We sell servo amplifiers and controllers under our own brand and have the motors made under contract. Builders of small assembly machines need a 400 W AC servo motor with a holding brake, so that vertical axes don't drop when power fails.

1. Volume: 20,000 a year, at a works cost of 120 euros at most.
2. Output: 1.3 N m continuous at 3000 rpm, 3.8 N m peak, 4500 rpm at most.
3. Supply: our 200 V class three-phase amplifier. Rated point 129 V and 2.3 A; peak 6.9 A.
4. Rotor inertia: 0.6 kg cm² at most, without the coupling.
5. Mounting: 60 mm square face, pilot 50 h7 x 3, four M5 screws on a 70 mm circle, with their heads on the motor's side.
6. Shaft: 14 h6, reaching 30 mm from the face, M4 x 15 thread in its end, key DIN 6885 A 5 x 5 x 20. It carries 245 N sideways at the tip and 98 N axially. Bearings last 20,000 hours.
7. Coupling: fit a removable half with two jaws, 34 mm outside, 20 mm inside, each jaw 45° wide and 11.5 mm long.
8. Brake: holds 1.3 N m without power, with 1° of shaft play at most. It opens at 24 V, plus or minus 10%, and takes 10 W at most at 24 V.
9. Position: absolute, 17 bits a turn, over RS-485 at 5 V. Our amplifier's 3.6 V battery keeps the turn count.
10. Size: at most 175 mm behind the mounting face and 48 mm above the axis, without leads. Mass 2.4 kg at most.
11. Surroundings: IP55 except at the shaft and plugs. No fan. At continuous rating, in 40 °C air and on an aluminium plate of 250 x 250 x 12 mm, the winding stays below 130 °C.
12. Connections: fixed leads with our plugs, six-way at 4.2 mm pitch for power and brake, nine-way at 4.14 mm for position.

**Design reasoning**

**What the numbers ask for**

At 3000 rpm, 1.3 N m x 314 rad/s is 408 W. The face is only 60 mm square and there is no fan, so heat and copper space decide the motor. The side load acts 36.6 mm ahead of the front bearing's middle. With 111.8 mm between bearings, the front one carries 245 x 148.4 / 111.8 = 325 N and the rear one 80 N.

**A casing that leaves room for copper**

The usual casing is an aluminium sleeve round the core. A 3 mm wall would hold the core to 54 mm. Moulding the casing straight onto the winding allows 57.6 mm. The difference is 1.8 mm in radius, and the slots are only 7.7 mm deep, so the sleeve would cost about a quarter of the copper. It would also add a machined part, which the cost aim speaks against.

The casing is therefore bakelite, transfer-moulded round the wound core and 1.2 mm thick at its thinnest. It needs a mineral-filled grade that conducts about 1.5 W/m K.

Resin shouldn't carry screw force, because it creeps when hot. Eight steel posts on the core reach both ends of the casing, and four long M3 screws clamp flange, posts, core and brake housing in one line. At 2 kN each, they resist opening at the flange with 8 kN x 13.5 mm = 108 N m in the weaker direction. The rear bearing's load makes 80 N x 109 mm = 8.7 N m there. The casing's four corners are relieved along its length, so that the M5 heads and their key have room.

**Winding a core that opens**

Twelve teeth face eight poles. In a closed ring, a winding needle needs a lane about 2 mm wide between coils, which takes about a quarter of each slot. Here the yoke is lanced behind every slot and hangs together on eleven thin hinges. The stack is opened out, wound, closed and welded. Each tooth takes 54 turns of 0.56 mm wire: 13.3 mm² of copper in a 22.5 mm² coil side, or 59%.

Four coils in series make about 2 ohms cold and 2.7 hot, so rated current loses 3 x 2.3² x 2.7 = 43 W. The estimated voltage constant is 35 V per 1000 rpm, or 0.334 V s. That gives √3 x 0.334 x 2.3 = 1.33 N m. At 4500 rpm the motor generates 158 V, so top speed relies on the amplifier's 200 V supply.

**A light rotor**

Inertia grows steeply with diameter, so the rotor is 32.2 mm across and runs in a 33 mm bore. Sixteen neodymium arcs are bonded on a turned steel core and wrapped with glass tape. At 4500 rpm each 5.1 g magnet pulls outward with about 16 N. The two rows are turned 7.5° apart, half the 15° cogging period. Magnets make about 0.17 kg cm², core 0.15, shaft 0.07, balance rings 0.06 and the rest 0.05.

**Shaft and bearings**

The shaft is ground C45. At the keyway's inner end, 245 N x 23 mm / 204 mm³ gives 28 MPa. A notch factor of 3, for keyway or square shoulder, makes that 84 MPa, against about 250 MPa of bending fatigue strength.

A 6202 floats in the flange against a 60 N wave washer, and a 6001 is fixed in the brake housing. Fixing the front one instead would let a rotor 30 °C hotter than its casing grow 0.04 mm toward the encoder, a fifth of the reading gap. With 158 N of thrust, the rear bearing's equivalent load is about 300 N. At a rating of 5.1 kN, that is some 27,000 hours of fatigue life at 3000 rpm; the front one has more.

The coupling half is turned 6061 with a clamping slit. Peak torque puts 3.8 / 0.007 = 543 N on the key, or about 50 MPa over the straight length inside the hub.

**A brake that closes by itself**

A permanent-magnet brake has no play, but its holding force changes with heat and it opens only within a voltage window. The brief allows 1°, so springs do the work. Six springs of 34 N press an armature on a floating friction disc. Two faces at 19 mm mean radius hold 2 x 0.4 x 204 x 0.019 = 3.1 N m, and still 1.3 N m if friction falls to 0.17.

The disc slides on a square hub with 0.05 mm of play, about 0.5° in all. The armature's forks add 0.25°.

The 65 ohm coil takes 24² / 65 = 8.9 W. Hot and at 21.6 V it should pull about 400 N across the new 0.1 mm gap, and about 200 N, just the springs' force, across 0.22 mm. Ground spacers set the gap, so it can't be adjusted.

**Reading position beside a magnet**

Seventeen bits on a 13.3 mm track radius means steps of 0.64 µm. A magnetic sensor would sit close behind the brake coil's stray field, so the encoder is optical. A glass disc turns 0.2 mm from a reticle bonded on the sensor. The disc is centred on the finished shaft to 0.003 mm, which leaves 0.8 minutes of arc.

**Keeping water out**

O-rings seal both stator ends, squeezed by about a fifth, and a flat gasket seals the cover. The tie screws pass outside the O-rings, so a rubber plug shuts each of their holes. These seals are FKM, since the parts under them may pass 100 °C.

**Making 20,000 a year**

Flange and brake housing are die-cast A380, with only seats and faces turned; milling them from bar would break the cost aim. Laminations come from a progressive die, posts and spacers from a header, and the brake hub from a sintering press. Covers and insulators are injection-moulded. Bearings, magnets, code disc, sensor and plugs are bought.

**Leads**

The four power leads are anchored in the casing's resin. A slit rubber bush grips the brake's two, which share the six-way plug. A cable tie under the cover's roof takes the encoder cable's pull, and slack in its cores lets the cover come off before the plug.

**Assembly and service**

The brake, held open at 24 V, slides over its hub in plain view. The rear bearing and housing follow. The stator is guided over the rotor from the front. The front bearing, 35 mm outside, can't pass the 33 mm bore, so it comes next, then flange and tie screws. Encoder, cover and coupling are last. Four screws open the encoder; reaching the brake means taking the motor apart.

**Check against the brief**

- Volume: not shown until cycle times are worked out for 20,000 a year. Cost: not costed; the moulded casing, cast ends and sintered hub serve it, but parts and labour must be summed against 120 euros.
- Torque, speed and supply: to be tested. Estimates are 1.33 N m and 121 V at the rated point and 3.83 N m at peak. The core's iron loss of about 10 W takes 10 / 314 = 0.03 N m from each torque, which leaves no margin. Bearing friction and hot magnets take more, so torque must be worked out hot and the core lengthened to suit.
- Inertia: met, about 0.5 of 0.6 kg cm².
- Mounting, shaft and coupling sizes: met as drawn, with 60 mm face, 50 mm pilot, 14 mm shaft and 34 mm coupling. Shaft loads: met, 84 of 250 MPa.
- Bearing life: met for fatigue at 3000 rpm, but run always at 4500 rpm under full load the rear bearing would reach only about 18,000 hours. If the buyer needs that duty, its rating must be 5.3 kN. No grease is specified yet; its life near 100 °C has to be worked out, then tested.
- Brake: play is about 0.75° as drawn, but about 0.03 mm more at the hub makes 1°, so tolerances, heat and wear there have to be worked out. Power is met at 8.9 of 10 W. Holding is met down to a friction of 0.17, or 0.18 once wear has relaxed the springs to about 196 N. Opening at 21.6 V is to be tested; only 0.12 mm is left for wear and tolerance, which have to be summed first.
- Position and battery count: missed. The board in the model carries only the sensor and sockets, without a 3.3 V regulator, RS-485 driver or battery-kept turn counter. Their circuit has to be worked out before release, with the amplifier's data format and a way to sense turns on the battery alone: left on, the 20 mA lamp would draw 0.48 A h a day. Sensor, lamp and circuit must also be rated for some 100 °C.
- Size: met, 157.7 of 175 mm over the cover screws and 43 of 48 mm above the axis. Mass: met, about 2.1 of 2.4 kg.
- IP55: to be tested. There is no shaft seal, so oil from a gearbox can enter. On the friction disc it could let a vertical axis drop, so the buyer must be asked about adding a seal, and the manual must forbid mounting the motor where oil can reach the shaft.
- Winding temperature: to be tested; the estimate is 115 °C, which must be shown to include the core's 10 W and the brake's 9 W. The casing would reach about 110 °C, too hot to touch. A 25 mm hot-surface sign beside the rating label warns of this, and the manual must tell machine builders to guard the motor wherever hands can reach it, without shutting off its air. There is no temperature sensor, so the amplifier judges overload from current, and its continuous limit must be set to 2.3 A.
- Plugs: met, six ways at 4.2 mm and nine at 4.14 mm.

design.py (build123d, millimetres) builds the pieces and their assembly, and ends with product, the parts list, where each made piece names the folder of its shop programs. Its other words: bodies: what moves as one, the first standing still; joins: how the copies of a body hold; joints: a tree, each at 0 in the pose drawn; after: joints that move first; stops: copies that meet at the end of a range; springs: their two ends; cables: drawn only; order: each copy with the way it comes from, and how far; show: about six seconds of the product at work; stands: false if it is held, hung or bolted down; mounted: what a wall, door or bench holds; in_place: wound, tied or threaded where it sits; carries: the load of its use; yearly: how many are made in a year; spec: the ratings, loads, sizes and flows of such a product; drives: what moves each axis; tools: tool points with their payload. Part 1 of 2:

FILE: design.py
"""AC servo motor, 400 W, 3000 rpm, with holding brake and absolute optical encoder.

Every piece is built along its own z, the motor's axis, which runs from the output end to the
encoder; y is up. A station (..._AT) is a distance behind the mounting face. Nothing under the
casing is visible from outside, so a group of sizes headed "" is hidden as a whole.
"""
import math

from build123d import *


# Casing
SQUARE = 60
HALF = SQUARE / 2
WAIST = 18  # half the width of a face between two corner reliefs
RELIEF_R = 6
RELIEF_LEAN = 0.2  # draft of the reliefs' upright walls
EDGE_R = 0.8
DRAFT = 1
LEAD_IN = 0.4  # chamfer of bores, spigots and seats
PLAY = 0.04  # a spigot is this much under its bore
TIGHT = 0.03  # a pressed seat is this much over its bore
STATOR_AT, HOUSING_AT, GASKET_AT, COVER_AT = 9.5, 81, 116, 116.8
PITCH = {2: 0.4, 2.5: 0.45, 3: 0.5, 4: 0.7}  # ISO metric coarse
TIE_HOLES = [(sx * 13.5, sy * 25.5) for sx, sy in ((1, 1), (-1, 1), (-1, -1), (1, -1))]
M3_CLEAR, TIE_BORE_D, TIE_BORE_DEEP, TIE_LENGTH = 3.4, 5.8, 5.2, 107.5
SCREW_PLUG_D, SCREW_PLUG_L, SCREW_PLUG_AT = 6.7, 1.5, GASKET_AT - TIE_BORE_DEEP + 3  # on the screw's head
COVER_HOLES = [(sx * 26, sy * 14) for sx, sy in ((1, 1), (-1, 1), (-1, -1), (1, -1))]

# Flange: the 60 mm servo face, pilot 50 h7, four M5 screws on a circle of 70
FLANGE_T, FLANGE_R = 7, 2.5
PILOT_D, PILOT_H = 50, 3
MOUNT_CIRCLE, MOUNT_HOLE = 70, 5.8
FRONT_SPIGOT_D, SPIGOT_H = 40, 3
RECESS_R, RECESS_DEEP, RECESS_RIB = (19.7, 23), 5, 2.5  # cored ring in the pilot
DIMPLE_FROM_R, DIMPLE_RIM, DIMPLE_DEEP, DIMPLE_APART, SCREW_PAD_D = 25.6, 1.4, 3.2, 11, 9  # cored corners of the mounting face
SHAFT_HOLE = 15.6

# Bearings as bore, outside, width, inner ring's outside
FRONT_BEARING, REAR_BEARING = (15, 35, 11, 21.4), (12, 28, 8, 17.1)
FRONT_BEARING_AT, REAR_BEARING_AT = 1.1, 114.4
BEARING_FIT = 0.01  # journals m5 and seats H7 are this much over the rings
FRONT_SEAT_D, REAR_SEAT_D = FRONT_BEARING[1] + BEARING_FIT, REAR_BEARING[1] + BEARING_FIT
WAVE_OD, WAVE_ID, WAVE_T, WAVE_HIGH = 34.6, 29, 0.4, 1.7

TEETH, FIRST_TOOTH = 12, 15
CORE_D, BORE_D, SHEET, SHEETS = 57.6, 33, 0.5, 105
STACK = SHEET * SHEETS
CORE_POST_D, CORE_POST_L = 5.2, (HOUSING_AT - STATOR_AT - STACK) / 2
STACK_AT = STATOR_AT + CORE_POST_L
TOOTH_W, TOOTH_ROOT, TOOTH_NECK, TIP_T, SLOT_MOUTH = 4, 25.1, 17.4, 0.6, 1.8
EAR_R, RESIN_SKIN = 2.7, 1.4
HINGE_HOLE, HINGE_WEB, EAR_HINGE_ANGLE, LANCE_W = 0.6, 0.5, 188, 0.02
SEAM_ANGLE, SEAM_KEY, WELD_NOTCH = 270, 0.5, 2.2
SADDLE_H, SADDLE_R, LIP_W, LIP_H, WALL_W, WALL_T, WALL_H = 2.2, 0.4, 7.6, 4.6, 8, 1, 6.7  # the insulator on each end of a tooth
GATE_SCAR = 0.5  # the most that an insulator's gate stands proud of its wall
LINER_T, LINER_R, LINER_LAP, LINER_L = 0.2, 0.2, 1.2, STACK + 2 * (SADDLE_H - SADDLE_R)
WIRE_D, COIL_BUILD, COIL_R, COIL_START_R, COIL_FINISH_R = 0.56, 3.4, 0.3, 23.1, 18.6
RING_D, RING_ID, RING_T, RING_COIL_HOLE, RING_LEAD_HOLE, SOLDER_H = 51.6, 34.4, 1, 0.8, 1.3, 0.4
RING_LUG_W, RING_LUG_Y, RING_LEAD_Y = 12.6, 28.7, 27.3
RING_AT = STACK_AT + STACK + WALL_H
RECESS_PLAY = 0.1
SEAL_GROOVE_R, SEAL_GROOVE_DEEP = (22.25, 24.25), 1.15
FRONT_SEAL, REAR_SEAL = (45, 1.5), (51, 1)  # O-rings as bore, cord
REAR_SPIGOT_ID = 48
LABEL, LABEL_AT = (32, 24, 0.2), 30
SIGN_R, SIGN_AT = 15.3, 60  # hot-surface sign: a triangle 25 wide over its rounded corners

# Power outlet and leads
OUTLET_AT, OUTLET_L, OUTLET_W = 72.5, 9, 20
OUTLET_NECK_Y, OUTLET_TOP_Y = 32.5, 43
NECK_L, NECK_W = 7.6, 15
TENON_L, TENON_W, TENON_H, TENON_PLAY = 5.6, 14.6, 8, 0.1
LEAD_D, LEAD_X = 1.9, (-4.5, -1.5, 1.5, 4.5)  # earth, V, W, U
LEAD_BEND = 3 * LEAD_D
LEAD_GRIP = 0.3  # a hole in rubber is this much under its lead
TAG, TAG_Y, TAG_BARREL_L, TAG_BORE = (3, 5, 0.3), 26.5, 3, 1.3  # earth tag on the core's rear face

# Rotor: 8 poles in two staggered rows
POLES, STAGGER = 8, 7.5
ROTOR_AT, ROTOR_L = STACK_AT - 1, STACK + 2
ROTOR_CORE_D, ROTOR_BORE, ROTOR_CORE_EDGE = 25.9, 17, 0.3
MAGNET_R, MAGNET_L, MAGNET_T, MAGNET_EDGE, MAGNET_ARC, WRAP_T = 13, 27, 2.9, 1.15, 43, 0.2
MAGNET_ROWS = (ROTOR_L / 2 - MAGNET_L, ROTOR_L / 2)
BALANCE_D, BALANCE_T = 31.5, 4
COLLAR_D, HUB_BORE, BRAKE_NECK_D, TAIL_D, TAIL_END_AT = 19, 15, 14.4, 8, 127.5
HUB_AT, HUB_L, HUB_SQUARE, HUB_R, HUB_LEAD_IN = 81, 7.8, 20, 4, 0.5

# Output end: shaft 14 h6 x 30 with M4 x 15, key DIN 6885 A 5 x 5 x 20
SHAFT_D, SHAFT_OUT, SHAFT_THREAD = 14, 30, 15
KEY_W, KEY_L, KEY_DEEP, KEY_AT = 5, 20, 3, -17
KEY_ANGLE = 148

# Clamping hub of a jaw coupling, on the shaft
COUPLING_AT, COUPLING_D, COUPLING_L, COUPLING_BORE = -19, 34, 12, SHAFT_D + 0.02
JAW_L, JAW_ARC, JAW_ID = 11.5, 45, 20
COUPLING_KEYWAY_W, COUPLING_KEYWAY_TO, SLIT = KEY_W + 0.02, SHAFT_D / 2 + 2.3, 1  # DIN 6885 hub keyway
GRIP_Y, GRIP_SEAT_X, GRIP_BORE_D, GRIP_CLEAR, GRIP_LENGTH = 11, 5, 7.6, 4.3, 16
POISE_ANGLE, POISE_D, POISE_DEEP = -50, 3, 5  # balancing hole

# Brake housing and its lead outlet
HOUSING_BORE, HOUSING_FLOOR_AT = 51.2, 111.2
SEAL_SEAT_D, SEAL_SEAT_DEEP = 52.8, 1.3
BOSS_D, BOSS_PILOT_H, BOSS_END_AT, BOSS_HOLE, BOSS_RELIEF_D = 35.6, 2.5, 125, 16, 24
CLAMP_AT, SPLIT_AT, LUG_TOP_END_AT, LUG_FOOT_END_AT = 83.5, 88.5, 94, 96
LUG_FOOT_W, LUG_TOP_W, LUG_TOP_Y = 21, 20, 38.5
CLAMP_HOLES = [(-6, 35.3), (6, 35.3)]
BUSH_D, BUSH_SQUEEZE, BUSH_SLIT, BUSH_FOOT_Y, BRAKE_LEAD_D, BRAKE_LEADS_APART = 5, 0.5, 0.4, 26.6, 1.4, 1.7

# Brake: 204 N of springs on two faces hold 1.3 N m down to a friction of 0.17; hot and at 21.6 V
# the coil pulls 400 N across the new gap, and still opens the brake when wear has doubled it
PLATE_D, PLATE_T, PLATE_SCREW_HOLE = 50.8, 2.5, (2.2, 4.5)
DISC_D, LINING_ID, DISC_T, DISC_RECESS, DISC_PLAY = 40.8, 35, 2.5, 0.3, 0.05
DISC_BOSS_D, DISC_BOSS_L, DISC_LEAD_IN = 30, 3, 0.8
ARMATURE_T, ARMATURE_HOLE, AIR_GAP, FORK_PLAY, FORK_ROOT = 3.5, 16, 0.1, 0.1, 0.2
POT_D, POT_L, POT_BORE, POT_NIP = HOUSING_BORE - 0.1, 18, 15.5, 0.2  # it stands off the housing's floor, so that its nose clamps the bearing
POT_AT = HOUSING_FLOOR_AT - POT_NIP - POT_L
NOSE_D, NOSE_END, NOSE_RELIEF_D, NOSE_RELIEF = 27.6, REAR_BEARING_AT - POT_AT, 24.5, 0.6
ARMATURE_AT = POT_AT - AIR_GAP - ARMATURE_T
DISC_AT = ARMATURE_AT - DISC_T
PLATE_AT = DISC_AT - PLATE_T
COIL_POCKET_R, COIL_POCKET_DEEP, LEAD_SLOT_W = (13, 19.8), 14.5, 5.2
CHANNEL_W, CHANNEL_Y, CHANNEL_R = 6, 21.2, 2.6  # way for the leads along the top
BRAKE_CIRCLE, BRAKE_MOUNT_CIRCLE, FIRST_POST, BRAKE_SINK_D = 45.4, 44, 30, 6.9
SPACER_D, SPACER_BORE, SPACER_L = 4, 2.2, DISC_T + ARMATURE_T + AIR_GAP
SPRINGS, SPRING_D, SPRING_WIRE, SPRING_COILS, SPRING_FREE = 6, 4, 0.8, 12, 16.3
SPRING_POCKET_D, SPRING_POCKET_DEEP = 4.3, 13
SPRING_FITTED = SPRING_POCKET_DEEP + AIR_GAP
BOBBIN_L, BOBBIN_T, BOBBIN_PLAY, BOBBIN_FILLET = 14.2, 0.8, 0.1, 0.45

# Encoder: the reticle is bonded on the sensor, and pegs locate their board on the carrier
BOARD_AT, BOARD_D, BOARD_T, BOARD_HOLE = 135, 48.5, 1.6, 2.7
MASK, SENSOR, READ_GAP = (4.6, 4.6, 0.5), (5, 5, 1.2), 0.2
CODE_HUB_AT = REAR_BEARING_AT + REAR_BEARING[2]
CODE_HUB_D, CODE_FLANGE_D, CODE_FLANGE_T = 14.5, 18, 2.5
CODE_DISC_D, CODE_DISC_BORE, CODE_DISC_T, CODE_DISC_SHIFT = 33, 10, 1, 0.1  # it can be pushed so far each way to centre its track
CODE_DISC_AT = BOARD_AT - SENSOR[2] - MASK[2] - READ_GAP - CODE_DISC_T
CODE_SCREW_AT = 130
CARRIER_D, CARRIER_FLOOR_AT, CARRIER_FLOOR_T, CARRIER_HOLE, CARRIER_WALL = 39.6, 125.4, 1.8, 19, 1.9
POST_CIRCLE, POST_D, POST_HOLE, CARRIER_FILLET = 42, 6.2, 3.1, 1
PEG_Y, PEG_D, PEG_H, PEG_SLOT = (CARRIER_D - CARRIER_WALL) / 2, 1.5, 2, 2.3
TRACK_R, TOWER_D, TOWER_TOP_AT, LAMP_D, LAMP_L, LAMP_SLOT = 13.3, 7.2, 130.9, 4.7, 4.2, 2
SOCKET_PITCH, SOCKET_ENDS, SOCKET_W, SOCKET_H, SOCKET_FLOOR, BOARD_PLUG_H = 1.25, 4.5, 4.25, 4.05, 1.6, 5.7  # JST GH
SOCKET_Y, SOCKET_WAYS, LAMP_SOCKET_X, LAMP_WAYS = 13, 6, -19.5, 2

# Cover and encoder outlet
COVER_TOP_Y, COVER_END_AT, COVER_PAD_H = 32, 154.5, 2
RIM_L, RIM_STEP, COVER_TAPER, COVER_WALL = 3.2, 0.3, 0.45, 2.5
COVER_ROOF_Y, COLUMN_D, COLUMN_HOLE = 28, 6.2, (3.7, 2.9)
PAD_D, PAD_W, PAD_HIGH, PAD_SLOPE = 42, 57.5, 20, 20
GASKET_T, GASKET_W = 1, 3
CABLE_AT, CABLE_D = 147.5, 6.3
CAP_FOOT, CAP_TOP = (135.5, 154.4, 28), (139, 154.2, 24)  # from, to, width
CAP_H, CAP_WALL = 6.5, 1.5
COVER_FILLET, COVER_CORNER_R, CAP_FILLET = 1.2, 1.3, 0.75  # inside corners, about half the wall
CAP_PEG_X, CAP_PEG_D, CAP_PEG_DEEP = 8, 2.4, 2
GROMMET_HOLE, GROMMET_D, GROMMET_SQUEEZE = 8.2, 9.6, 0.7
STOP_X, STOP_Y, STOP_T = 25, 4, 1.8  # ribs whose feet take the screws' force once the gasket is squeezed by a fifth
RIB_TAPER, RIB_FILLET = 0.35, 0.6
STRAP_Y, STRAP_W, STRAP_T, STRAP_HEAD = 25.25, 2.5, 1, (5, 3.6, 4.7)  # cable tie under the cover's roof
SHEATH_END_Y, LOOP_Y, LOOP_R = 22.5, -12, 2.8  # the cores' slack lets the cover come off before the plug


def polar(radius, angle):
    return radius * math.cos(math.radians(angle)), radius * math.sin(math.radians(angle))


def turned(point, angle):
    return polar(math.hypot(*point), math.degrees(math.atan2(point[1], point[0])) + angle)


def level(z):
    return Plane.XY.offset(z)


def upright(y, z=0):
    """A plane that faces up at height y: its x is the piece's x, its y runs toward the output end."""
    return Plane((0, y, z), x_dir=(1, 0, 0), z_dir=(0, 1, 0))


def half_section(*points):
    """The section of a turned shape from (radius, z) points."""
    with BuildSketch(Plane.XZ) as section:
        Polygon(*points, align=None)
    return section.sketch


def casing_outline(inset=0.0, top=None, corner=EDGE_R):
    """The square with its four corner reliefs, drawn in by inset; top sets the upper face apart."""
    side, waist = HALF - inset, WAIST - inset
    upper = side if top is None else top
    right = [(waist - RELIEF_LEAN, -side), (waist, -waist), (side, -waist), (side, waist), (waist, waist), (waist - RELIEF_LEAN, upper)]
    with BuildSketch() as outline:
        Polygon(*right, *[(-x, y) for x, y in reversed(right)], align=None)
        fillet([v for v in outline.vertices() if max(abs(v.X), abs(v.Y)) < waist + 0.1], RELIEF_R + inset)
        fillet([v for v in outline.vertices() if abs(v.X) > side - 0.01 or v.Y > upper - 0.01 or v.Y < 0.01 - side], corner)
    return outline.sketch


def drafted(length):
    return length * math.tan(math.radians(DRAFT))


def drill_depth(size, thread):
    """Full-diameter depth of the tap drill under a blind thread."""
    return thread + 2 * PITCH[size]


def drilled_hole(size, deep):
    """A blind hole from z = 0 toward -z, with the drill's point."""
    with BuildPart() as hole:
        revolve(half_section((0, 0), (size / 2, 0), (size / 2, -deep), (0, -deep - 0.3 * size)), Axis.Z)
    return hole.part


def tapped_hole(size, thread):
    with BuildPart() as hole:
        add(drilled_hole(size - PITCH[size], drill_depth(size, thread)))
        Cylinder(size / 2, thread, align=(Align.CENTER, Align.CENTER, Align.MAX))
    return hole.part


def facing_front(x, y, z):
    return Location((x, y, z), (180, 0, 0))


def tube(outer, bore, length, edge=0.0):
    with BuildPart() as ring:
        with BuildSketch():
            Circle(outer / 2)
            Circle(bore / 2, mode=Mode.SUBTRACT)
        extrude(amount=length)
        if edge:
            chamfer(ring.edges().filter_by(GeomType.CIRCLE), edge)
    return ring.part


# ---------------------------------------------------------------- flange and stator

def flange_skin(stock=0.0):
    """The flange's cast outside, parted at the back of the plate; stock is added on both faces."""
    with BuildPart() as skin:
        with BuildSketch(level(FLANGE_T)):
            RectangleRounded(SQUARE, SQUARE, FLANGE_R)
        extrude(amount=-FLANGE_T - stock, taper=1.8 * DRAFT)
        extrude(level(FLANGE_T) * casing_outline(), STATOR_AT - FLANGE_T + stock, taper=3 * DRAFT)
    return skin.part


def flange_recess():
    """The cored ring in the pilot, between four ribs, and the cored corners round the screw pads"""
    with BuildPart() as recess:
        with BuildSketch(level(-PILOT_H - 1)):
            Circle(RECESS_R[1])
            Circle(RECESS_R[0], mode=Mode.SUBTRACT)
            with PolarLocations(0, 2, 45, 180):
                Rectangle(PILOT_D, RECESS_RIB, mode=Mode.SUBTRACT)
            fillet(vertices(), 1.3)
        extrude(amount=PILOT_H + 1 + RECESS_DEEP, taper=3.5)
        with BuildSketch(level(-1)):
            RectangleRounded(SQUARE - 2 * DIMPLE_RIM, SQUARE - 2 * DIMPLE_RIM, SCREW_PAD_D / 2)
            Circle(DIMPLE_FROM_R, mode=Mode.SUBTRACT)
            with PolarLocations(MOUNT_CIRCLE / 2, 4, 45):
                Circle(SCREW_PAD_D / 2, mode=Mode.SUBTRACT)
            with PolarLocations(0, 2, 0, 180):
                Rectangle(SQUARE, DIMPLE_APART, mode=Mode.SUBTRACT)
            fillet(vertices(), 1.1)
        extrude(amount=1 + DIMPLE_DEEP, taper=5)
        fillet([edge for floor in recess.faces().filter_by(Axis.Z) if floor.center().Z > 0 for edge in floor.edges()], 0.6)
    return recess.part


FLANGE_END_AT, POCKET_FLOOR_AT = STATOR_AT + SPIGOT_H, FRONT_BEARING_AT - WAVE_HIGH


def make_flange():
    spigot, seat, end, floor = (FRONT_SPIGOT_D - PLAY) / 2, FRONT_SEAT_D / 2, FLANGE_END_AT, POCKET_FLOOR_AT
    with BuildPart() as flange:
        add(flange_skin())
        revolve(half_section((0, -PILOT_H), (PILOT_D / 2 - LEAD_IN, -PILOT_H), (PILOT_D / 2, LEAD_IN - PILOT_H), (PILOT_D / 2, 1),
                             (spigot, 1), (spigot, end - LEAD_IN), (spigot - LEAD_IN, end), (0, end)), Axis.Z)
        revolve(half_section((0, -PILOT_H), (SHAFT_HOLE / 2, -PILOT_H), (SHAFT_HOLE / 2, floor), (seat, floor),
                             (seat, end - LEAD_IN), (seat + LEAD_IN, end), (0, end)), Axis.Z, mode=Mode.SUBTRACT)
        add(flange_recess(), mode=Mode.SUBTRACT)
        with PolarLocations(MOUNT_CIRCLE / 2, 4, 45):
            Hole(MOUNT_HOLE / 2)
        with Locations(*TIE_HOLES):  # M3
            Hole(3 / 2)
    return flange.part


def slot_corners():
    """One slot, about +x: from the bore up the flank of the tooth below it to the yoke's corner."""
    half = 180 / TEETH
    mouth = [(math.sqrt(r ** 2 - (SLOT_MOUTH / 2) ** 2), -SLOT_MOUTH / 2) for r in (BORE_D / 2 - 1, BORE_D / 2 + TIP_T)]
    flank = [turned((x, TOOTH_W / 2), -half) for x in (TOOTH_NECK, TOOTH_ROOT)]
    lower = mouth + flank
    return lower + [(TOOTH_ROOT / math.cos(math.radians(half)), 0)] + [(x, -y) for x, y in reversed(lower)]


def ear_places():
    """At each tie screw, with x toward the axis."""
    return [Location((x, y), math.degrees(math.atan2(-y, -x))) for x, y in TIE_HOLES]


def core_outline():
    """The core's rim: round, hollowed under the corner reliefs, with an ear round each tie screw."""
    with BuildSketch() as outline:
        Circle(CORE_D / 2)
        with Locations(*ear_places()):
            Circle(EAR_R)
            Rectangle(2 * EAR_R, 2 * EAR_R, align=(Align.MIN, Align.CENTER))
        with GridLocations(2 * (WAIST + RELIEF_R), 2 * (WAIST + RELIEF_R), 2, 2):
            Circle(RELIEF_R + RESIN_SKIN, mode=Mode.SUBTRACT)
    return outline.sketch


def yoke_joints():
    """The cut through the yoke behind each slot, from its apex to the hole behind a hinge; at an ear it runs aside, and the keyed seam runs to the weld's notch."""
    apex, behind = slot_corners()[4], HINGE_WEB + HINGE_HOLE / 2
    x, y = (WAIST + RELIEF_R + side for side in polar(RELIEF_R + RESIN_SKIN + behind, EAR_HINGE_ANGLE))
    holes = {60: (x, y), 120: (-x, y), 240: (-x, -y), 300: (x, -y)}
    hinges = [[turned(apex, a), holes.get(a, polar(CORE_D / 2 - behind, a))] for a in range(0, 360, 360 // TEETH) if a != SEAM_ANGLE]
    notch = (CORE_D - WELD_NOTCH) / 2
    seam = [turned(point, SEAM_ANGLE) for point in (apex, ((apex[0] + notch) / 2, SEAM_KEY), (notch, 0))]
    return hinges, seam


def whole_sheet():
    with BuildSketch() as sheet:
        add(core_outline())
        Circle(BORE_D / 2, mode=Mode.SUBTRACT)
        with PolarLocations(0, TEETH):
            Polygon(*slot_corners(), align=None, mode=Mode.SUBTRACT)
        with Locations(*TIE_HOLES):
            Circle(M3_CLEAR / 2, mode=Mode.SUBTRACT)
    return sheet.sketch


def make_lamination():
    """Twelve teeth in a chain, on thin hinges: the stack is opened out for winding, then closed on a mandrel and welded along its seam."""
    hinges, seam = yoke_joints()
    with BuildPart() as sheet:
        with BuildSketch():
            add(whole_sheet())
            with Locations(*[hole for _, hole in hinges]):
                Circle(HINGE_HOLE / 2, mode=Mode.SUBTRACT)
            with Locations(polar(CORE_D / 2, SEAM_ANGLE)):
                Circle(WELD_NOTCH / 2, mode=Mode.SUBTRACT)
            for start, end in (*hinges, seam[:2], seam[1:]):
                way = Vector(end) - Vector(start)
                with Locations(Location(Vector(start) + way / 2, math.degrees(math.atan2(way.Y, way.X)))):
                    Rectangle(way.length + 4 * LANCE_W, LANCE_W, mode=Mode.SUBTRACT)
        extrude(amount=SHEET)
    return sheet.part


def make_core_post():
    """Carries a tie screw's force, heat and earth between the core and the flange or the brake housing."""
    return tube(CORE_POST_D, M3_CLEAR, CORE_POST_L)


def lip_outline():
    with BuildSketch() as outline:
        Rectangle(TOOTH_NECK, LIP_W, align=(Align.MIN, Align.CENTER))
        Circle(BORE_D / 2, mode=Mode.SUBTRACT)
    return outline.sketch


def wall_outline():
    with BuildSketch() as outline:
        with Locations((TOOTH_ROOT + WALL_T / 2, 0)):
            Rectangle(WALL_T, WALL_W)
    return outline.sketch


def make_insulator():
    """Stands on the end of the tooth on +x; its lip keeps the coil out of the bore, and its wall carries the connection ring."""
    with BuildPart() as cap:
        with BuildSketch(Plane.YZ.offset(TOOTH_NECK - 0.2)):
            Rectangle(TOOTH_W, SADDLE_H, align=(Align.CENTER, Align.MIN))
            fillet(vertices().group_by(Axis.Y)[-1], SADDLE_R)
        extrude(amount=TOOTH_ROOT - TOOTH_NECK + 0.4)
        extrude(lip_outline(), LIP_H, taper=DRAFT / 2)
        extrude(wall_outline(), WALL_H, taper=DRAFT / 2)
    return cap.part


def slot_middle(x, off):
    """Beside the tooth on +x: the point at x that lies so far short of the slot's middle."""
    return x, x * math.tan(math.pi / TEETH) - off / math.cos(math.pi / TEETH)


def liner_corners():
    """The film's middle, from its short return round the coil's side to the flap that is laid over it and parts the phases."""
    neck, root, flank = TOOTH_NECK + LINER_T / 2, TOOTH_ROOT - LINER_T / 2, (TOOTH_W + LINER_T) / 2
    under = 1.5 * LINER_T + 0.05
    return [slot_middle(root - LINER_LAP - 0.3, under), slot_middle(root, under), (root, flank), (neck, flank),
            slot_middle(neck, LINER_T / 2), slot_middle(root - 0.3, LINER_T / 2)]


def make_slot_liner():
    with BuildPart() as liner:
        with BuildSketch():
            with BuildLine():
                FilletPolyline(*liner_corners(), radius=LINER_R + LINER_T / 2)
            trace(line_width=LINER_T)
        extrude(amount=LINER_L / 2, both=True)
    return liner.part


def coil_turns(start, end, corner=0.0):
    """The body of the turns round the tooth on +x: each side follows the liner's flap out to its full build."""
    inner = TOOTH_W / 2 + LINER_T
    outer = inner + COIL_BUILD
    knee = (outer - slot_middle(0, LINER_T)[1]) / math.tan(math.pi / TEETH)
    with BuildPart() as turns:
        with BuildSketch(Plane.YZ.offset(start), mode=Mode.PRIVATE) as window:
            RectangleRounded(2 * inner, STACK + 2 * SADDLE_H, SADDLE_R)
        with BuildSketch():
            Polygon((start, inner), (end, inner), (end, outer), (knee, outer), slot_middle(start, LINER_T), align=None)
            if corner:
                fillet([v for v in vertices() if abs(v.X - knee) > 0.1], corner)
        sweep(path=window.sketch.wire())
    return turns.part


def wire_ends(diameter):
    with BuildPart() as ends:
        with BuildSketch(level(STACK / 2 + SADDLE_H + 1)):
            with Locations((COIL_START_R, 0), (COIL_FINISH_R, 0)):
                Circle(diameter / 2)
        extrude(amount=WALL_H - SADDLE_H - 1 + RING_T + SOLDER_H)
    return ends.part


def make_coil():
    """54 turns, 0.63 over the enamel, in layers of 11, 11, 11, 11, 8 and 2; start and finish stand up for the connection ring."""
    with BuildPart() as coil:
        add(coil_turns(TOOTH_NECK + LINER_T, TOOTH_ROOT - LINER_T, COIL_R))
        add(wire_ends(WIRE_D))
    return coil.part


TOOTH_ANGLES = [FIRST_TOOTH + k * 360 / TEETH for k in range(TEETH)]
RING_LEADS = [(x, RING_LEAD_Y) for x in LEAD_X[1:]]


def ring_outline():
    with BuildSketch() as outline:
        Circle(RING_D / 2)
        Rectangle(RING_LUG_W, RING_LUG_Y, align=(Align.CENTER, Align.MIN))
        fillet([v for v in vertices() if v.Y > 1], 1)
        Circle(RING_ID / 2, mode=Mode.SUBTRACT)
    return outline.sketch


def make_connection_ring():
    with BuildPart() as ring:
        with BuildSketch():
            add(ring_outline())
            with Locations(*[polar(r, a) for a in TOOTH_ANGLES for r in (COIL_START_R, COIL_FINISH_R)]):
                Circle(RING_COIL_HOLE / 2, mode=Mode.SUBTRACT)
            with Locations(*RING_LEADS):
                Circle(RING_LEAD_HOLE / 2, mode=Mode.SUBTRACT)
        extrude(amount=RING_T)
    return ring.part


def make_earth_tag(bore=TAG_BORE):
    """Lies on z = 0 with its barrel toward +y."""
    with BuildPart() as tag:
        Box(*TAG, align=(Align.CENTER, Align.MIN, Align.MIN))
        with BuildSketch(upright(TAG[1], OUTLET_AT - STACK_AT - STACK)):
            Circle(LEAD_D / 2)
            if bore:
                Circle(bore / 2, mode=Mode.SUBTRACT)
        extrude(amount=-TAG_BARREL_L)
    return tag.part


def slot_wedge():
    """The resin that shuts the mouth of the slot about +x, up to the liners."""
    apex, side = TOOTH_NECK / math.cos(math.pi / TEETH), SLOT_MOUTH / 2
    lower = [slot_corners()[0], (apex - side * math.tan(math.pi / TEETH), -side)]
    return lower + [(apex, 0)] + [(x, -y) for x, y in reversed(lower)]


def wound_tooth():
    """The room of one coil with its insulators, about the middle of the stack."""
    with BuildPart() as room:
        add(coil_turns(TOOTH_NECK, TOOTH_ROOT))
        with Locations((TOOTH_NECK, 0)):
            Box(TOOTH_ROOT - TOOTH_NECK, TOOTH_W + 1, STACK + 2 * SADDLE_H + 1, align=(Align.MIN, Align.CENTER, Align.CENTER))
        with Locations((TOOTH_ROOT, 0)):  # the scars of the insulators' gates
            Box(WALL_T + GATE_SCAR, 2, STACK + 2, align=(Align.MIN, Align.CENTER, Align.CENTER))
        for outline, high in ((lip_outline(), LIP_H), (wall_outline(), WALL_H)):
            extrude(level(STACK / 2) * outline, high)
            extrude(level(-STACK / 2) * outline, -high)
        add(wire_ends(RING_COIL_HOLE))
    return room.part


def lead_ways():
    """The four leads in the resin: the earth comes straight down to its tag, the phases bend back to the ring."""
    top, outlet, end = OUTLET_NECK_Y + TENON_H, OUTLET_AT - STATOR_AT, RING_AT + RING_T + SOLDER_H - STATOR_AT
    with BuildPart() as ways:
        for x in LEAD_X:
            with BuildLine(Plane.YZ.offset(x)):
                if x == LEAD_X[0]:
                    Line((top, outlet), (TAG_Y + TAG[1], outlet))
                else:
                    FilletPolyline((top, outlet), (RING_LEAD_Y, outlet), (RING_LEAD_Y, end), radius=LEAD_BEND)
            with BuildSketch(upright(top, outlet)):
                with Locations((x, 0)):
                    Circle(LEAD_D / 2)
            sweep()
    return ways.part


def winding_room():
    """What the wound core on its mandrel takes up in the stator body; the films of resin inside the slots are left out"""
    length, middle = HOUSING_AT - STATOR_AT, CORE_POST_L + STACK / 2
    with BuildPart() as room:
        with BuildSketch(level(middle)):
            add(core_outline())
            with PolarLocations(0, TEETH):
                Polygon(*slot_wedge(), align=None, mode=Mode.SUBTRACT)
        extrude(amount=STACK / 2, both=True)
        with BuildSketch(level(middle)):  # the liners' ends
            RegularPolygon(TOOTH_ROOT, TEETH, major_radius=False)
            with Locations(*ear_places()):
                Rectangle(CORE_POST_D, CORE_POST_D - 0.4, align=(Align.MIN, Align.CENTER))
            RegularPolygon(TOOTH_NECK, TEETH, major_radius=False, mode=Mode.SUBTRACT)
        extrude(amount=LINER_L / 2, both=True)
        with Locations((0, 0, middle)):
            with PolarLocations(0, TEETH, FIRST_TOOTH):
                add(wound_tooth())
        with BuildSketch(level(SPIGOT_H + RECESS_PLAY)):
            Circle(BORE_D / 2)
        extrude(amount=length - SPIGOT_H - RECESS_PLAY)
        with Locations(*ear_places()):
            Cylinder(CORE_POST_D / 2, length, align=(Align.CENTER, Align.CENTER, Align.MIN))
        extrude(level(RING_AT - STATOR_AT) * ring_outline(), RING_T)
        with Locations((LEAD_X[0], TAG_Y, CORE_POST_L + STACK)):
            add(make_earth_tag(bore=0))
        add(lead_ways())
    return room.part


def stator_skin():
    """The stator body's outside, with the neck and tenon in which the leads are anchored."""
    length, recess, spigot, deep = HOUSING_AT - STATOR_AT, FRONT_SPIGOT_D / 2, (HOUSING_BORE - PLAY) / 2, SPIGOT_H + RECESS_PLAY
    with BuildPart() as skin:
        extrude(casing_outline(), length)
        revolve(half_section((REAR_SPIGOT_ID / 2, length), (spigot, length), (spigot, length + SPIGOT_H - LEAD_IN),
                             (spigot - LEAD_IN, length + SPIGOT_H), (REAR_SPIGOT_ID / 2 + drafted(SPIGOT_H), length + SPIGOT_H)), Axis.Z)
        revolve(half_section((0, 0), (recess + LEAD_IN, 0), (recess, LEAD_IN), (recess, deep), (0, deep)), Axis.Z, mode=Mode.SUBTRACT)
        add(tube(2 * SEAL_GROOVE_R[1], 2 * SEAL_GROOVE_R[0], SEAL_GROOVE_DEEP), mode=Mode.SUBTRACT)
        with BuildSketch(upright(HALF, OUTLET_AT - STATOR_AT)):
            RectangleRounded(NECK_W, NECK_L, 1)
        extrude(amount=OUTLET_NECK_Y - HALF, taper=DRAFT)
        with BuildSketch(upright(OUTLET_NECK_Y, OUTLET_AT - STATOR_AT)):
            RectangleRounded(TENON_W, TENON_L, 1)
        extrude(amount=TENON_H, taper=DRAFT)
    return skin.part


def make_stator_body():
    with BuildPart() as body:
        add(stator_skin())
        add(winding_room(), mode=Mode.SUBTRACT)
    return body.part


def make_power_outlet():
    """Stands on z = 0, over the body's tenon, with the leads along z."""
    with BuildPart() as outlet:
        with BuildSketch():
            RectangleRounded(OUTLET_W, OUTLET_L, 0.8)
        extrude(amount=OUTLET_TOP_Y - OUTLET_NECK_Y, taper=DRAFT / 2)
        fillet(outlet.faces().sort_by(Axis.Z)[-1].edges(), 0.4)
        with BuildSketch():
            RectangleRounded(TENON_W + TENON_PLAY, TENON_L + TENON_PLAY, 1)
        extrude(amount=TENON_H + TENON_PLAY, taper=DRAFT, mode=Mode.SUBTRACT)
        with Locations(*[(x, 0) for x in LEAD_X]):
            Hole(LEAD_D / 2 + 0.05)
    return outlet.part


def make_label():
    with BuildPart() as label:
        with BuildSketch():
            RectangleRounded(*LABEL[:2], 1.5)
        extrude(amount=LABEL[2])
    return label.part


def make_hot_sign():
    with BuildPart() as sign:
        with BuildSketch():
            Polygon(*[polar(SIGN_R, a) for a in (90, 210, 330)], align=None)
            fillet(vertices(), 1)
        extrude(amount=LABEL[2])
    return sign.part


# ---------------------------------------------------------------- rotor

# The shaft's seats as diameter and the station where each ends, from the output end
SHAFT_STEPS = [(SHAFT_D, -PILOT_H - 0.5), (FRONT_BEARING[0] + BEARING_FIT, FRONT_BEARING_AT + FRONT_BEARING[2]), (COLLAR_D, ROTOR_AT - BALANCE_T),
               (ROTOR_BORE + TIGHT, ROTOR_AT + ROTOR_L + BALANCE_T + 1), (ROTOR_BORE - 0.5, HUB_AT), (HUB_BORE + TIGHT, HUB_AT + HUB_L + 0.5),
               (BRAKE_NECK_D, REAR_BEARING_AT), (REAR_BEARING[0] + BEARING_FIT, CODE_HUB_AT - 0.4), (TAIL_D - 0.02, TAIL_END_AT)]
TAIL_THREAD, CENTRE_RIM = 7, 0.6


def shaft_profile():
    """(radius, z) from the tip to the tail; each seat has a lead-in at the end its part comes from, and the shoulders stay square."""
    points, start = [], -SHAFT_OUT
    for (d, end), (next_d, _) in zip(SHAFT_STEPS, SHAFT_STEPS[1:] + [(0, 0)]):
        r = d / 2
        if d == COLLAR_D:
            points += [(r - 0.3, start), (r, start + 0.3), (r, end - 0.3), (r - 0.3, end)]
        elif start < FRONT_BEARING_AT:
            points += [points[-1] if points else (r - LEAD_IN, start), (r, start + LEAD_IN), (r, end)]
        else:
            points += [(r, start), (r, end - 0.6), (r - 0.2 if d - next_d > 1.2 else next_d / 2, end)]
        start = end
    return list(dict.fromkeys(points))


def make_shaft():
    """Its origin lies in the plane of the mounting face; the keyway faces +x."""
    with BuildPart() as shaft:
        revolve(half_section((0, -SHAFT_OUT), *shaft_profile(), (0, TAIL_END_AT)), Axis.Z)
        with BuildSketch(Plane.YZ.offset(SHAFT_D / 2 - KEY_DEEP)):
            with Locations((0, KEY_AT)):
                SlotOverall(KEY_L, KEY_W, rotation=90)
        extrude(amount=KEY_DEEP, mode=Mode.SUBTRACT)
        for place, size, thread in ((facing_front(0, 0, -SHAFT_OUT), 4, SHAFT_THREAD), (Location((0, 0, TAIL_END_AT)), 3, TAIL_THREAD)):
            with Locations(place):
                add(tapped_hole(size, thread), mode=Mode.SUBTRACT)
                CounterSinkHole(0.5, size / 2 + CENTRE_RIM, 2, 60)  # centre for turning and grinding
    return shaft.part


def make_rotor_core():
    return tube(ROTOR_CORE_D, ROTOR_BORE, ROTOR_L, ROTOR_CORE_EDGE)


def make_balance_ring():
    return tube(BALANCE_D, ROTOR_BORE, BALANCE_T)


def make_magnet():
    inner = MAGNET_R
    with BuildPart() as magnet:
        with BuildSketch():
            with BuildLine():
                seat = ThreePointArc(polar(inner, -MAGNET_ARC / 2), (inner, 0), polar(inner, MAGNET_ARC / 2))
                crown = ThreePointArc(polar(inner + MAGNET_EDGE, -MAGNET_ARC / 2), (inner + MAGNET_T, 0), polar(inner + MAGNET_EDGE, MAGNET_ARC / 2))
                Line(seat @ 0, crown @ 0)
                Line(seat @ 1, crown @ 1)
            make_face()
        extrude(amount=MAGNET_L)
    return magnet.part


def make_magnet_wrap():
    """Tape and resin, cured on the magnets' crowns."""
    crown = 2 * (MAGNET_R + MAGNET_T)
    with BuildPart() as wrap:
        with Locations((0, 0, MAGNET_ROWS[0])):
            add(tube(crown + 2 * WRAP_T, crown - 2 * WRAP_T, 2 * MAGNET_L))
        for row, start in enumerate(MAGNET_ROWS):
            with Locations((0, 0, start)):
                with PolarLocations(0, POLES, row * STAGGER):
                    add(make_magnet(), mode=Mode.SUBTRACT)
    return wrap.part


def make_brake_hub():
    with BuildPart() as hub:
        with BuildSketch():
            RectangleRounded(HUB_SQUARE, HUB_SQUARE, HUB_R)
        extrude(amount=HUB_L - HUB_LEAD_IN)
        with BuildSketch(level(HUB_L - HUB_LEAD_IN)):  # lead-in for the disc, behind a land for the punch
            RectangleRounded(HUB_SQUARE - 0.4, HUB_SQUARE - 0.4, HUB_R - 0.2)
        extrude(amount=HUB_LEAD_IN, taper=45)
        with Locations(facing_front(0, 0, 0)):
            CounterSinkHole(HUB_BORE / 2, HUB_BORE / 2 + 0.3, counter_sink_angle=90)
    return hub.part


def make_coupling_hub():
    """Its back lies on z = 0 and its two jaws point to -z; the keyway and the screw's head face +x, the slit +y."""
    outer, bore, tip, middle = COUPLING_D / 2, COUPLING_BORE / 2, -COUPLING_L - JAW_L, -COUPLING_L / 2
    with BuildPart() as hub:
        revolve(half_section((bore, -COUPLING_L), (bore, -LEAD_IN), (bore + LEAD_IN, 0), (outer - LEAD_IN, 0), (outer, -LEAD_IN), (outer, tip + LEAD_IN),
                             (outer - LEAD_IN, tip), (JAW_ID / 2, tip), (JAW_ID / 2, -COUPLING_L)), Axis.Z)
        with BuildSketch(level(tip)):  # the gaps between the jaws
            with PolarLocations(0, 2):
                Polygon(polar(bore, JAW_ARC / 2), polar(3 * outer, JAW_ARC / 2), polar(3 * outer, 180 - JAW_ARC / 2), polar(bore, 180 - JAW_ARC / 2), align=None)
        extrude(amount=JAW_L, mode=Mode.SUBTRACT)
        with BuildSketch():
            Rectangle(COUPLING_KEYWAY_TO, COUPLING_KEYWAY_W, align=(Align.MIN, Align.CENTER))
            Rectangle(SLIT, COUPLING_D, align=(Align.CENTER, Align.MIN))
        extrude(amount=-COUPLING_L, mode=Mode.SUBTRACT)
        with Locations(Location((outer, GRIP_Y, middle), (0, 90, 0))):  # M4 beyond the slit
            CounterBoreHole(GRIP_CLEAR / 2, GRIP_BORE_D / 2, outer - GRIP_SEAT_X, outer)
            Hole(4 / 2)
        with Locations(Rot(0, 0, POISE_ANGLE) * Location((outer, 0, middle), (0, 90, 0))):
            add(drilled_hole(POISE_D, POISE_DEEP), mode=Mode.SUBTRACT)
    return hub.part


# ---------------------------------------------------------------- brake

POST_ANGLES = [FIRST_POST + 120 * k for k in range(3)]
CARRIER_ANGLES = [120 * k for k in range(3)]
COVER_THREAD, CLAMP_THREAD, PLATE_THREAD, MOUNT_THREAD = 6.5, 3.8, 4.4, 6


def lug_outline():
    with BuildSketch() as outline:
        Polygon((LUG_FOOT_W / 2, HALF - 1), (LUG_TOP_W / 2, LUG_TOP_Y), (-LUG_TOP_W / 2, LUG_TOP_Y), (-LUG_FOOT_W / 2, HALF - 1), align=None)
        fillet(outline.vertices().group_by(Axis.Y)[-1], EDGE_R)
    return outline.sketch


def housing_skin(stock=0.0):
    """The brake housing's cast outside, parted at the split of the lead outlet; stock is added on both faces."""
    split, length = SPLIT_AT - HOUSING_AT, GASKET_AT - HOUSING_AT
    with BuildPart() as lug:
        extrude(level(split) * lug_outline(), LUG_FOOT_END_AT + 1 - SPLIT_AT, taper=2 * DRAFT)
        slope = Vector(0, LUG_FOOT_END_AT - LUG_TOP_END_AT, LUG_TOP_Y - HALF)
        split_by = Plane((0, HALF, LUG_FOOT_END_AT - HOUSING_AT), x_dir=(1, 0, 0), z_dir=slope)
        with Locations(split_by):
            Box(SQUARE, SQUARE, 10, align=(Align.CENTER, Align.CENTER, Align.MIN), mode=Mode.SUBTRACT)
        with BuildSketch(upright(HALF, split)):  # half of the bush's seat
            Circle(BUSH_D / 2)
        extrude(amount=LUG_TOP_Y - HALF, mode=Mode.SUBTRACT)
    with BuildPart() as skin:
        extrude(level(split) * casing_outline(), length - split + stock, taper=DRAFT)
        extrude(level(split) * casing_outline(), -split - stock, taper=DRAFT)
        add(lug.part)
    return skin.part


def make_brake_housing():
    length, floor, boss_end, shoulder = (at - HOUSING_AT for at in (GASKET_AT, HOUSING_FLOOR_AT, BOSS_END_AT, REAR_BEARING_AT + REAR_BEARING[2]))
    bore, seat, boss, split = HOUSING_BORE / 2, REAR_SEAT_D / 2, BOSS_D / 2, SPLIT_AT - HOUSING_AT
    with BuildPart() as housing:
        add(housing_skin())
        revolve(half_section((0, length), (boss, length), (boss, length + BOSS_PILOT_H), (boss - 0.5, length + BOSS_PILOT_H + 1),
                             (boss - 0.5, boss_end - LEAD_IN), (boss - 0.5 - LEAD_IN, boss_end), (0, boss_end)), Axis.Z)
        revolve(half_section((0, 0), (SEAL_SEAT_D / 2 + 0.2, 0), (SEAL_SEAT_D / 2, 0.3), (SEAL_SEAT_D / 2, SEAL_SEAT_DEEP), (bore, SEAL_SEAT_DEEP),
                             (bore, floor), (seat + LEAD_IN, floor), (seat, floor + LEAD_IN), (seat, shoulder),
                             (BOSS_RELIEF_D / 2, shoulder), (BOSS_RELIEF_D / 2, shoulder + 0.5), (BOSS_HOLE / 2, shoulder + 0.5),
                             (BOSS_HOLE / 2, boss_end), (0, boss_end)), Axis.Z, mode=Mode.SUBTRACT)
        with Locations(level(length)):
            with Locations(*TIE_HOLES):
                CounterBoreHole(M3_CLEAR / 2, TIE_BORE_D / 2, TIE_BORE_DEEP)
            with Locations(*COVER_HOLES):
                add(tapped_hole(2.5, COVER_THREAD), mode=Mode.SUBTRACT)
            with Locations(*[polar(BRAKE_MOUNT_CIRCLE / 2, a) for a in POST_ANGLES]):  # the brake's three screws
                CounterSinkHole(M3_CLEAR / 2, BRAKE_SINK_D / 2, length - floor, 90)
            with Locations(*[polar(POST_CIRCLE / 2, a) for a in CARRIER_ANGLES]):  # M2.5 for the encoder
                Hole(2.5 / 2, length - floor)
        with Locations(*[facing_front(x, y, split) for x, y in CLAMP_HOLES]):
            add(tapped_hole(2, CLAMP_THREAD), mode=Mode.SUBTRACT)
        with Locations(upright(HALF, split)):
            Hole(BUSH_D / 2, HALF - bore + 1)
    return housing.part


def make_screw_plug():
    """Shuts a tie screw's hole, which passes outside the O-rings, against the encoder's room."""
    with BuildPart() as plug:
        Cylinder(SCREW_PLUG_D / 2, SCREW_PLUG_L, align=(Align.CENTER, Align.CENTER, Align.MIN))
    return plug.part


def make_lead_clamp():
    """Its face toward the lug lies on z = 0."""
    with BuildPart() as clamp:
        with BuildSketch():
            add(lug_outline())
            split(bisect_by=upright(HALF))
        extrude(amount=CLAMP_AT - SPLIT_AT, taper=DRAFT)
        with BuildSketch(upright(HALF - 1)):
            Circle(BUSH_D / 2)
        extrude(amount=LUG_TOP_Y, mode=Mode.SUBTRACT)
        with Locations(*CLAMP_HOLES):
            Hole(2.4 / 2)
    return clamp.part


def make_lead_bush():
    with BuildPart() as bush:
        with BuildSketch():
            Circle((BUSH_D + BUSH_SQUEEZE) / 2)  # the clamp squeezes it on the leads
            with GridLocations(BRAKE_LEADS_APART, 0, 2, 1):
                Circle((BRAKE_LEAD_D - LEAD_GRIP) / 2, mode=Mode.SUBTRACT)
            with PolarLocations(BRAKE_LEADS_APART / 2, 2):  # the leads are laid in from the side, and the squeeze shuts the slits
                Rectangle(BUSH_D, BUSH_SLIT, align=(Align.MIN, Align.CENTER), mode=Mode.SUBTRACT)
        extrude(amount=LUG_TOP_Y - BUSH_FOOT_Y - 0.2)
    return bush.part


def brake_outline(diameter, bore):
    """A ring of the brake, with the channel for the leads at its top."""
    with BuildSketch() as outline:
        Circle(diameter / 2)
        Circle(bore / 2, mode=Mode.SUBTRACT)
        with Locations((0, CHANNEL_Y + 5)):
            RectangleRounded(CHANNEL_W, 10, CHANNEL_R, mode=Mode.SUBTRACT)
    return outline.sketch


def coil_pocket():
    with BuildSketch() as pocket:
        Circle(COIL_POCKET_R[1])
        Rectangle(LEAD_SLOT_W, POT_D / 2, align=(Align.CENTER, Align.MIN))
        Circle(COIL_POCKET_R[0], mode=Mode.SUBTRACT)
    return pocket.sketch


def make_magnet_body():
    bore, nose, relief = POT_BORE / 2, NOSE_D / 2, NOSE_RELIEF_D / 2
    with BuildPart() as pot:
        extrude(brake_outline(POT_D, POT_BORE), POT_L)
        revolve(half_section((bore, POT_L), (nose, POT_L), (nose, NOSE_END - 0.3), (nose - 0.3, NOSE_END), (relief, NOSE_END),
                             (relief, NOSE_END - NOSE_RELIEF), (bore, NOSE_END - NOSE_RELIEF)), Axis.Z)
        extrude(coil_pocket(), COIL_POCKET_DEEP, mode=Mode.SUBTRACT)
        with BuildSketch():
            with PolarLocations(BRAKE_CIRCLE / 2, SPRINGS):
                Circle(SPRING_POCKET_D / 2)
        extrude(amount=SPRING_POCKET_DEEP, mode=Mode.SUBTRACT)
        with Locations(*[facing_front(*polar(BRAKE_CIRCLE / 2, a), 0) for a in POST_ANGLES]):
            add(tapped_hole(2, PLATE_THREAD), mode=Mode.SUBTRACT)
        with Locations(*[(*polar(BRAKE_MOUNT_CIRCLE / 2, a), POT_L) for a in POST_ANGLES]):
            add(tapped_hole(3, MOUNT_THREAD), mode=Mode.SUBTRACT)
    return pot.part


BOBBIN_R = (COIL_POCKET_R[0] + BOBBIN_PLAY, COIL_POCKET_R[1] - BOBBIN_PLAY)
BARREL_R, BOBBIN_MOUTH_R = BOBBIN_R[0] + BOBBIN_T + 0.1, BOBBIN_FILLET + BOBBIN_T


def make_bobbin():
    inner, outer = BOBBIN_R
    with BuildPart() as bobbin:
        with BuildSketch(Plane.XZ):
            Polygon((inner + 0.12, 0), (outer, 0), (outer, BOBBIN_T), (BARREL_R, BOBBIN_T + 0.1), (BARREL_R, BOBBIN_L - BOBBIN_T - 0.1),
                    (outer, BOBBIN_L - BOBBIN_T), (outer, BOBBIN_L), (inner, BOBBIN_L), align=None)
            fillet(vertices().sort_by(Axis.X)[2:4], BOBBIN_FILLET)  # the flanges' roots
            fillet(vertices().sort_by(Axis.X)[:2], BOBBIN_MOUTH_R)
        revolve(axis=Axis.Z)
    return bobbin.part


def make_brake_coil():
    """1250 turns of 0.21 mm wire in 24 layers, 65 ohms."""
    with BuildPart() as coil:
        add(tube(2 * BOBBIN_R[1] - 0.4, 2 * BARREL_R, BOBBIN_L - 2 * BOBBIN_T - 0.2))
        fillet(coil.edges().filter_by(GeomType.CIRCLE).group_by(SortBy.RADIUS)[0], BOBBIN_FILLET)
    return coil.part


def make_brake_spring():
    return tube(SPRING_D, SPRING_D - 2 * SPRING_WIRE, SPRING_FITTED)


def make_spacer():
    return tube(SPACER_D, SPACER_BORE, SPACER_L)


def make_armature():
    with BuildPart() as armature:
        with BuildSketch():
            add(brake_outline(PLATE_D, ARMATURE_HOLE))
            with PolarLocations(BRAKE_CIRCLE / 2 - FORK_ROOT + 3, 3, FIRST_POST):  # forks that slide on the spacers and carry the torque
                SlotCenterToCenter(6, SPACER_D + FORK_PLAY, mode=Mode.SUBTRACT)
        extrude(amount=ARMATURE_T)
    return armature.part


def disc_blank(stock=0.0):
    """The friction disc without its square: it rubs on its rim only, and its boss reaches forward through the plate."""
    rim, boss, lining = DISC_D / 2, DISC_BOSS_D / 2, LINING_ID / 2
    with BuildPart() as blank:
        revolve(half_section((0, -DISC_BOSS_L), (boss - drafted(DISC_BOSS_L), -DISC_BOSS_L), (boss, -stock), (rim, -stock), (rim, DISC_T + stock),
                             (lining + stock, DISC_T + stock), (lining - DISC_RECESS, DISC_T - DISC_RECESS), (0, DISC_T - DISC_RECESS)), Axis.Z)
    return blank.part


def make_friction_disc():
    with BuildPart() as disc:
        add(disc_blank())
        with BuildSketch(level(-DISC_BOSS_L)):
            RectangleRounded(HUB_SQUARE + DISC_PLAY, HUB_SQUARE + DISC_PLAY, HUB_R)
        extrude(amount=DISC_BOSS_L + DISC_T, mode=Mode.SUBTRACT)
        chamfer(disc.faces().sort_by(Axis.Z)[0].inner_wires()[0].edges(), DISC_LEAD_IN)
    return disc.part

def make_brake_plate():
    with BuildPart() as plate:
        add(tube(PLATE_D, LINING_ID, PLATE_T))
        with Locations(*[facing_front(*polar(BRAKE_CIRCLE / 2, a), 0) for a in POST_ANGLES]):
            CounterSinkHole(PLATE_SCREW_HOLE[0] / 2, PLATE_SCREW_HOLE[1] / 2, counter_sink_angle=90)
    return plate.part


# ---------------------------------------------------------------- encoder and cover

CODE_PILOT_D, CODE_BORE_END_AT, CODE_SINK_D = CODE_DISC_BORE - 2 * CODE_DISC_SHIFT, TAIL_END_AT + 0.6, 6


def make_code_hub():
    """Clamps the rear bearing's inner ring and carries the code disc."""
    neck, flange, pilot = CODE_HUB_D / 2, CODE_FLANGE_D / 2, CODE_PILOT_D / 2
    disc, screw, bore_end = (at - CODE_HUB_AT for at in (CODE_DISC_AT, CODE_SCREW_AT, CODE_BORE_END_AT))
    top = disc + CODE_DISC_T
    with BuildPart() as hub:
        revolve(half_section((TAIL_D / 2 + 0.3, 0), (neck - 0.3, 0), (neck, 0.3), (neck, disc - CODE_FLANGE_T), (flange, disc - CODE_FLANGE_T),
                             (flange, disc), (pilot, disc), (pilot, top - 0.3), (pilot - 0.3, top), (CODE_SINK_D / 2, top), (CODE_SINK_D / 2, screw),
                             (M3_CLEAR / 2, screw), (M3_CLEAR / 2, bore_end), (TAIL_D / 2, bore_end), (TAIL_D / 2, 0.3)), Axis.Z)
    return hub.part


def make_code_disc():
    return tube(CODE_DISC_D, CODE_DISC_BORE, CODE_DISC_T)


def make_carrier():
    high, floor, tower = (at - GASKET_AT for at in (BOARD_AT, CARRIER_FLOOR_AT, TOWER_TOP_AT))
    outer, inner, pilot, deck = CARRIER_D / 2, CARRIER_D / 2 - CARRIER_WALL, (BOSS_D + PLAY) / 2, floor + CARRIER_FLOOR_T
    with BuildPart() as carrier:
        revolve(half_section((pilot + LEAD_IN, 0), (outer + 0.2, 0), (outer, high), (inner, high), (inner - 0.15, deck), (CARRIER_HOLE / 2, deck),
                             (CARRIER_HOLE / 2, floor), (pilot - 0.3, floor), (pilot - 0.2, BOSS_PILOT_H + 1.2), (pilot, BOSS_PILOT_H + 1), (pilot, LEAD_IN)), Axis.Z)
        fillet([e for e in carrier.edges().filter_by(GeomType.CIRCLE).filter_by_position(Axis.Z, floor, deck) if e.radius > CARRIER_HOLE / 2 + 1], CARRIER_FILLET)
        with Locations(*[polar(POST_CIRCLE / 2 + 0.3, a) for a in CARRIER_ANGLES]):
            Cone(POST_D / 2, POST_D / 2 - 0.2, high, align=(Align.CENTER, Align.CENTER, Align.MIN))
        fillet([e for e in carrier.edges().filter_by(GeomType.BSPLINE) if e.length > high / 2], CARRIER_FILLET)
        with Locations((0, PEG_Y, high), (0, -PEG_Y, high)):
            Cylinder((PEG_D - PLAY) / 2, PEG_H, align=(Align.CENTER, Align.CENTER, Align.MIN))
        chamfer(carrier.edges().group_by(Axis.Z)[-1], 0.3)
        with Locations((-TRACK_R, 0, floor)):  # tower of the lamp
            Cone(TOWER_D / 2 + 0.15, TOWER_D / 2, tower - floor, align=(Align.CENTER, Align.CENTER, Align.MIN))
        with BuildSketch(level(tower - LAMP_L - 0.3)):
            with Locations((-TRACK_R, 0)):
                Circle(LAMP_D / 2 + 0.03)
                Rectangle(outer, LAMP_SLOT, align=(Align.MAX, Align.CENTER))
        extrude(amount=high, taper=-DRAFT * 0.6, mode=Mode.SUBTRACT)
        with Locations(*[polar(POST_CIRCLE / 2, a) for a in CARRIER_ANGLES]):
            Cone(POST_HOLE / 2 - 0.1, POST_HOLE / 2 + 0.1, high, align=(Align.CENTER, Align.CENTER, Align.MIN), mode=Mode.SUBTRACT)
    return carrier.part


def make_lamp():
    with BuildPart() as lamp:
        Cylinder(LAMP_D / 2, LAMP_L, align=(Align.CENTER, Align.CENTER, Align.MIN))
        fillet(lamp.faces().sort_by(Axis.Z)[-1].edges(), 1.5)
    return lamp.part


def make_slab(size):
    with BuildPart() as slab:
        Box(*size, align=(Align.CENTER, Align.CENTER, Align.MIN))
    return slab.part


def board_outline():
    with BuildSketch() as outline:
        Circle(BOARD_D / 2)
        with Locations((0, PEG_Y)):
            Circle(PEG_D / 2, mode=Mode.SUBTRACT)
        with Locations((0, -PEG_Y)):
            SlotOverall(PEG_SLOT, PEG_D, rotation=90, mode=Mode.SUBTRACT)
    return outline.sketch


def make_encoder_board():
    with BuildPart() as board:
        extrude(board_outline(), BOARD_T)
        with Locations(*[polar(POST_CIRCLE / 2, a) for a in CARRIER_ANGLES]):
            Hole(BOARD_HOLE / 2)
    return board.part


def socket_ways(ways):
    return [(k - (ways - 1) / 2) * SOCKET_PITCH for k in range(ways)]


def socket_mouth(ways, over=0.0):
    with BuildSketch() as mouth:
        Rectangle((ways - 1) * SOCKET_PITCH + SOCKET_ENDS - 1.9 + over, SOCKET_W - 1.4 + over)
        with Locations((0, 1)):
            Rectangle(3, 1.4)  # keys the plug
    return mouth.sketch


def make_board_socket(ways):
    with BuildPart() as socket:
        Box((ways - 1) * SOCKET_PITCH + SOCKET_ENDS, SOCKET_W, SOCKET_H, align=(Align.CENTER, Align.CENTER, Align.MIN))
        extrude(level(SOCKET_FLOOR) * socket_mouth(ways), SOCKET_H, mode=Mode.SUBTRACT)
    return socket.part


def make_board_plug(ways):
    with BuildPart() as plug:
        extrude(socket_mouth(ways, TIGHT), BOARD_PLUG_H)
        with Locations(*[(x, 0, BOARD_PLUG_H) for x in socket_ways(ways)]):
            Hole(0.45, 2)
    return plug.part


def pad_outline(inset=0.0):
    with BuildSketch() as outline:
        Circle(PAD_D / 2 - inset)
        RectangleRounded(PAD_W - 2 * inset, PAD_HIGH - 2 * inset, 4.5 - inset)
    return outline.sketch


def stop_outline(reach):
    with BuildSketch() as outline:
        with GridLocations(STOP_X + reach, 2 * STOP_Y, 2, 2):
            Rectangle(reach - STOP_X, STOP_T)
    return outline.sketch


def room_outline(taper=0.0):
    """The cover's inside, between the columns round its screws."""
    with BuildSketch() as outline:
        add(casing_outline(RIM_STEP + COVER_WALL + taper, COVER_ROOF_Y - taper, COVER_CORNER_R))
        with Locations(*COVER_HOLES):
            Circle(COLUMN_D / 2 + taper, mode=Mode.SUBTRACT)
        fillet(outline.vertices(Select.LAST), COVER_CORNER_R)
    return outline.sketch


def rib_outline(share):
    """A rib on the +x wall, with its rounded roots, at this share of the room's length."""
    wall, draft = HALF - RIM_STEP - COVER_WALL - share * COVER_TAPER, share * RIB_TAPER
    with BuildSketch() as outline:
        with Locations((STOP_X - draft, 0)):
            Rectangle(COVER_WALL + 1, STOP_T + 2 * draft, align=(Align.MIN, Align.CENTER))
        with Locations((wall, 0)):
            Rectangle(COVER_WALL, 2 * STOP_T + 1, align=(Align.MIN, Align.CENTER))
        fillet(outline.vertices().group_by(Axis.X)[1].sort_by(Axis.Y)[1:3], RIB_FILLET)
    return outline.sketch


def cover_room():
    length = COVER_END_AT - COVER_AT - COVER_WALL
    deep = length + COVER_PAD_H
    with BuildPart() as recess:  # behind the pad
        with BuildSketch(level(length - COVER_FILLET)):
            add(pad_outline(COVER_WALL - COVER_FILLET * math.tan(math.radians(PAD_SLOPE))))
        extrude(amount=COVER_FILLET + COVER_PAD_H, taper=PAD_SLOPE)
        fillet(recess.edges().group_by(Axis.Z)[-1], COVER_FILLET)
    with BuildPart() as rib:
        loft([rib_outline(0), level(deep) * rib_outline(deep / length)], ruled=True)
    with BuildPart() as room:
        loft([room_outline(), level(length) * room_outline(COVER_TAPER)], ruled=True)
        fillet(room.edges().group_by(Axis.Z)[-1], COVER_FILLET)
        add(recess.part)
        with PolarLocations(0, 2):
            with GridLocations(0, 2 * STOP_Y, 1, 2):
                add(rib.part, mode=Mode.SUBTRACT)
    return room.part
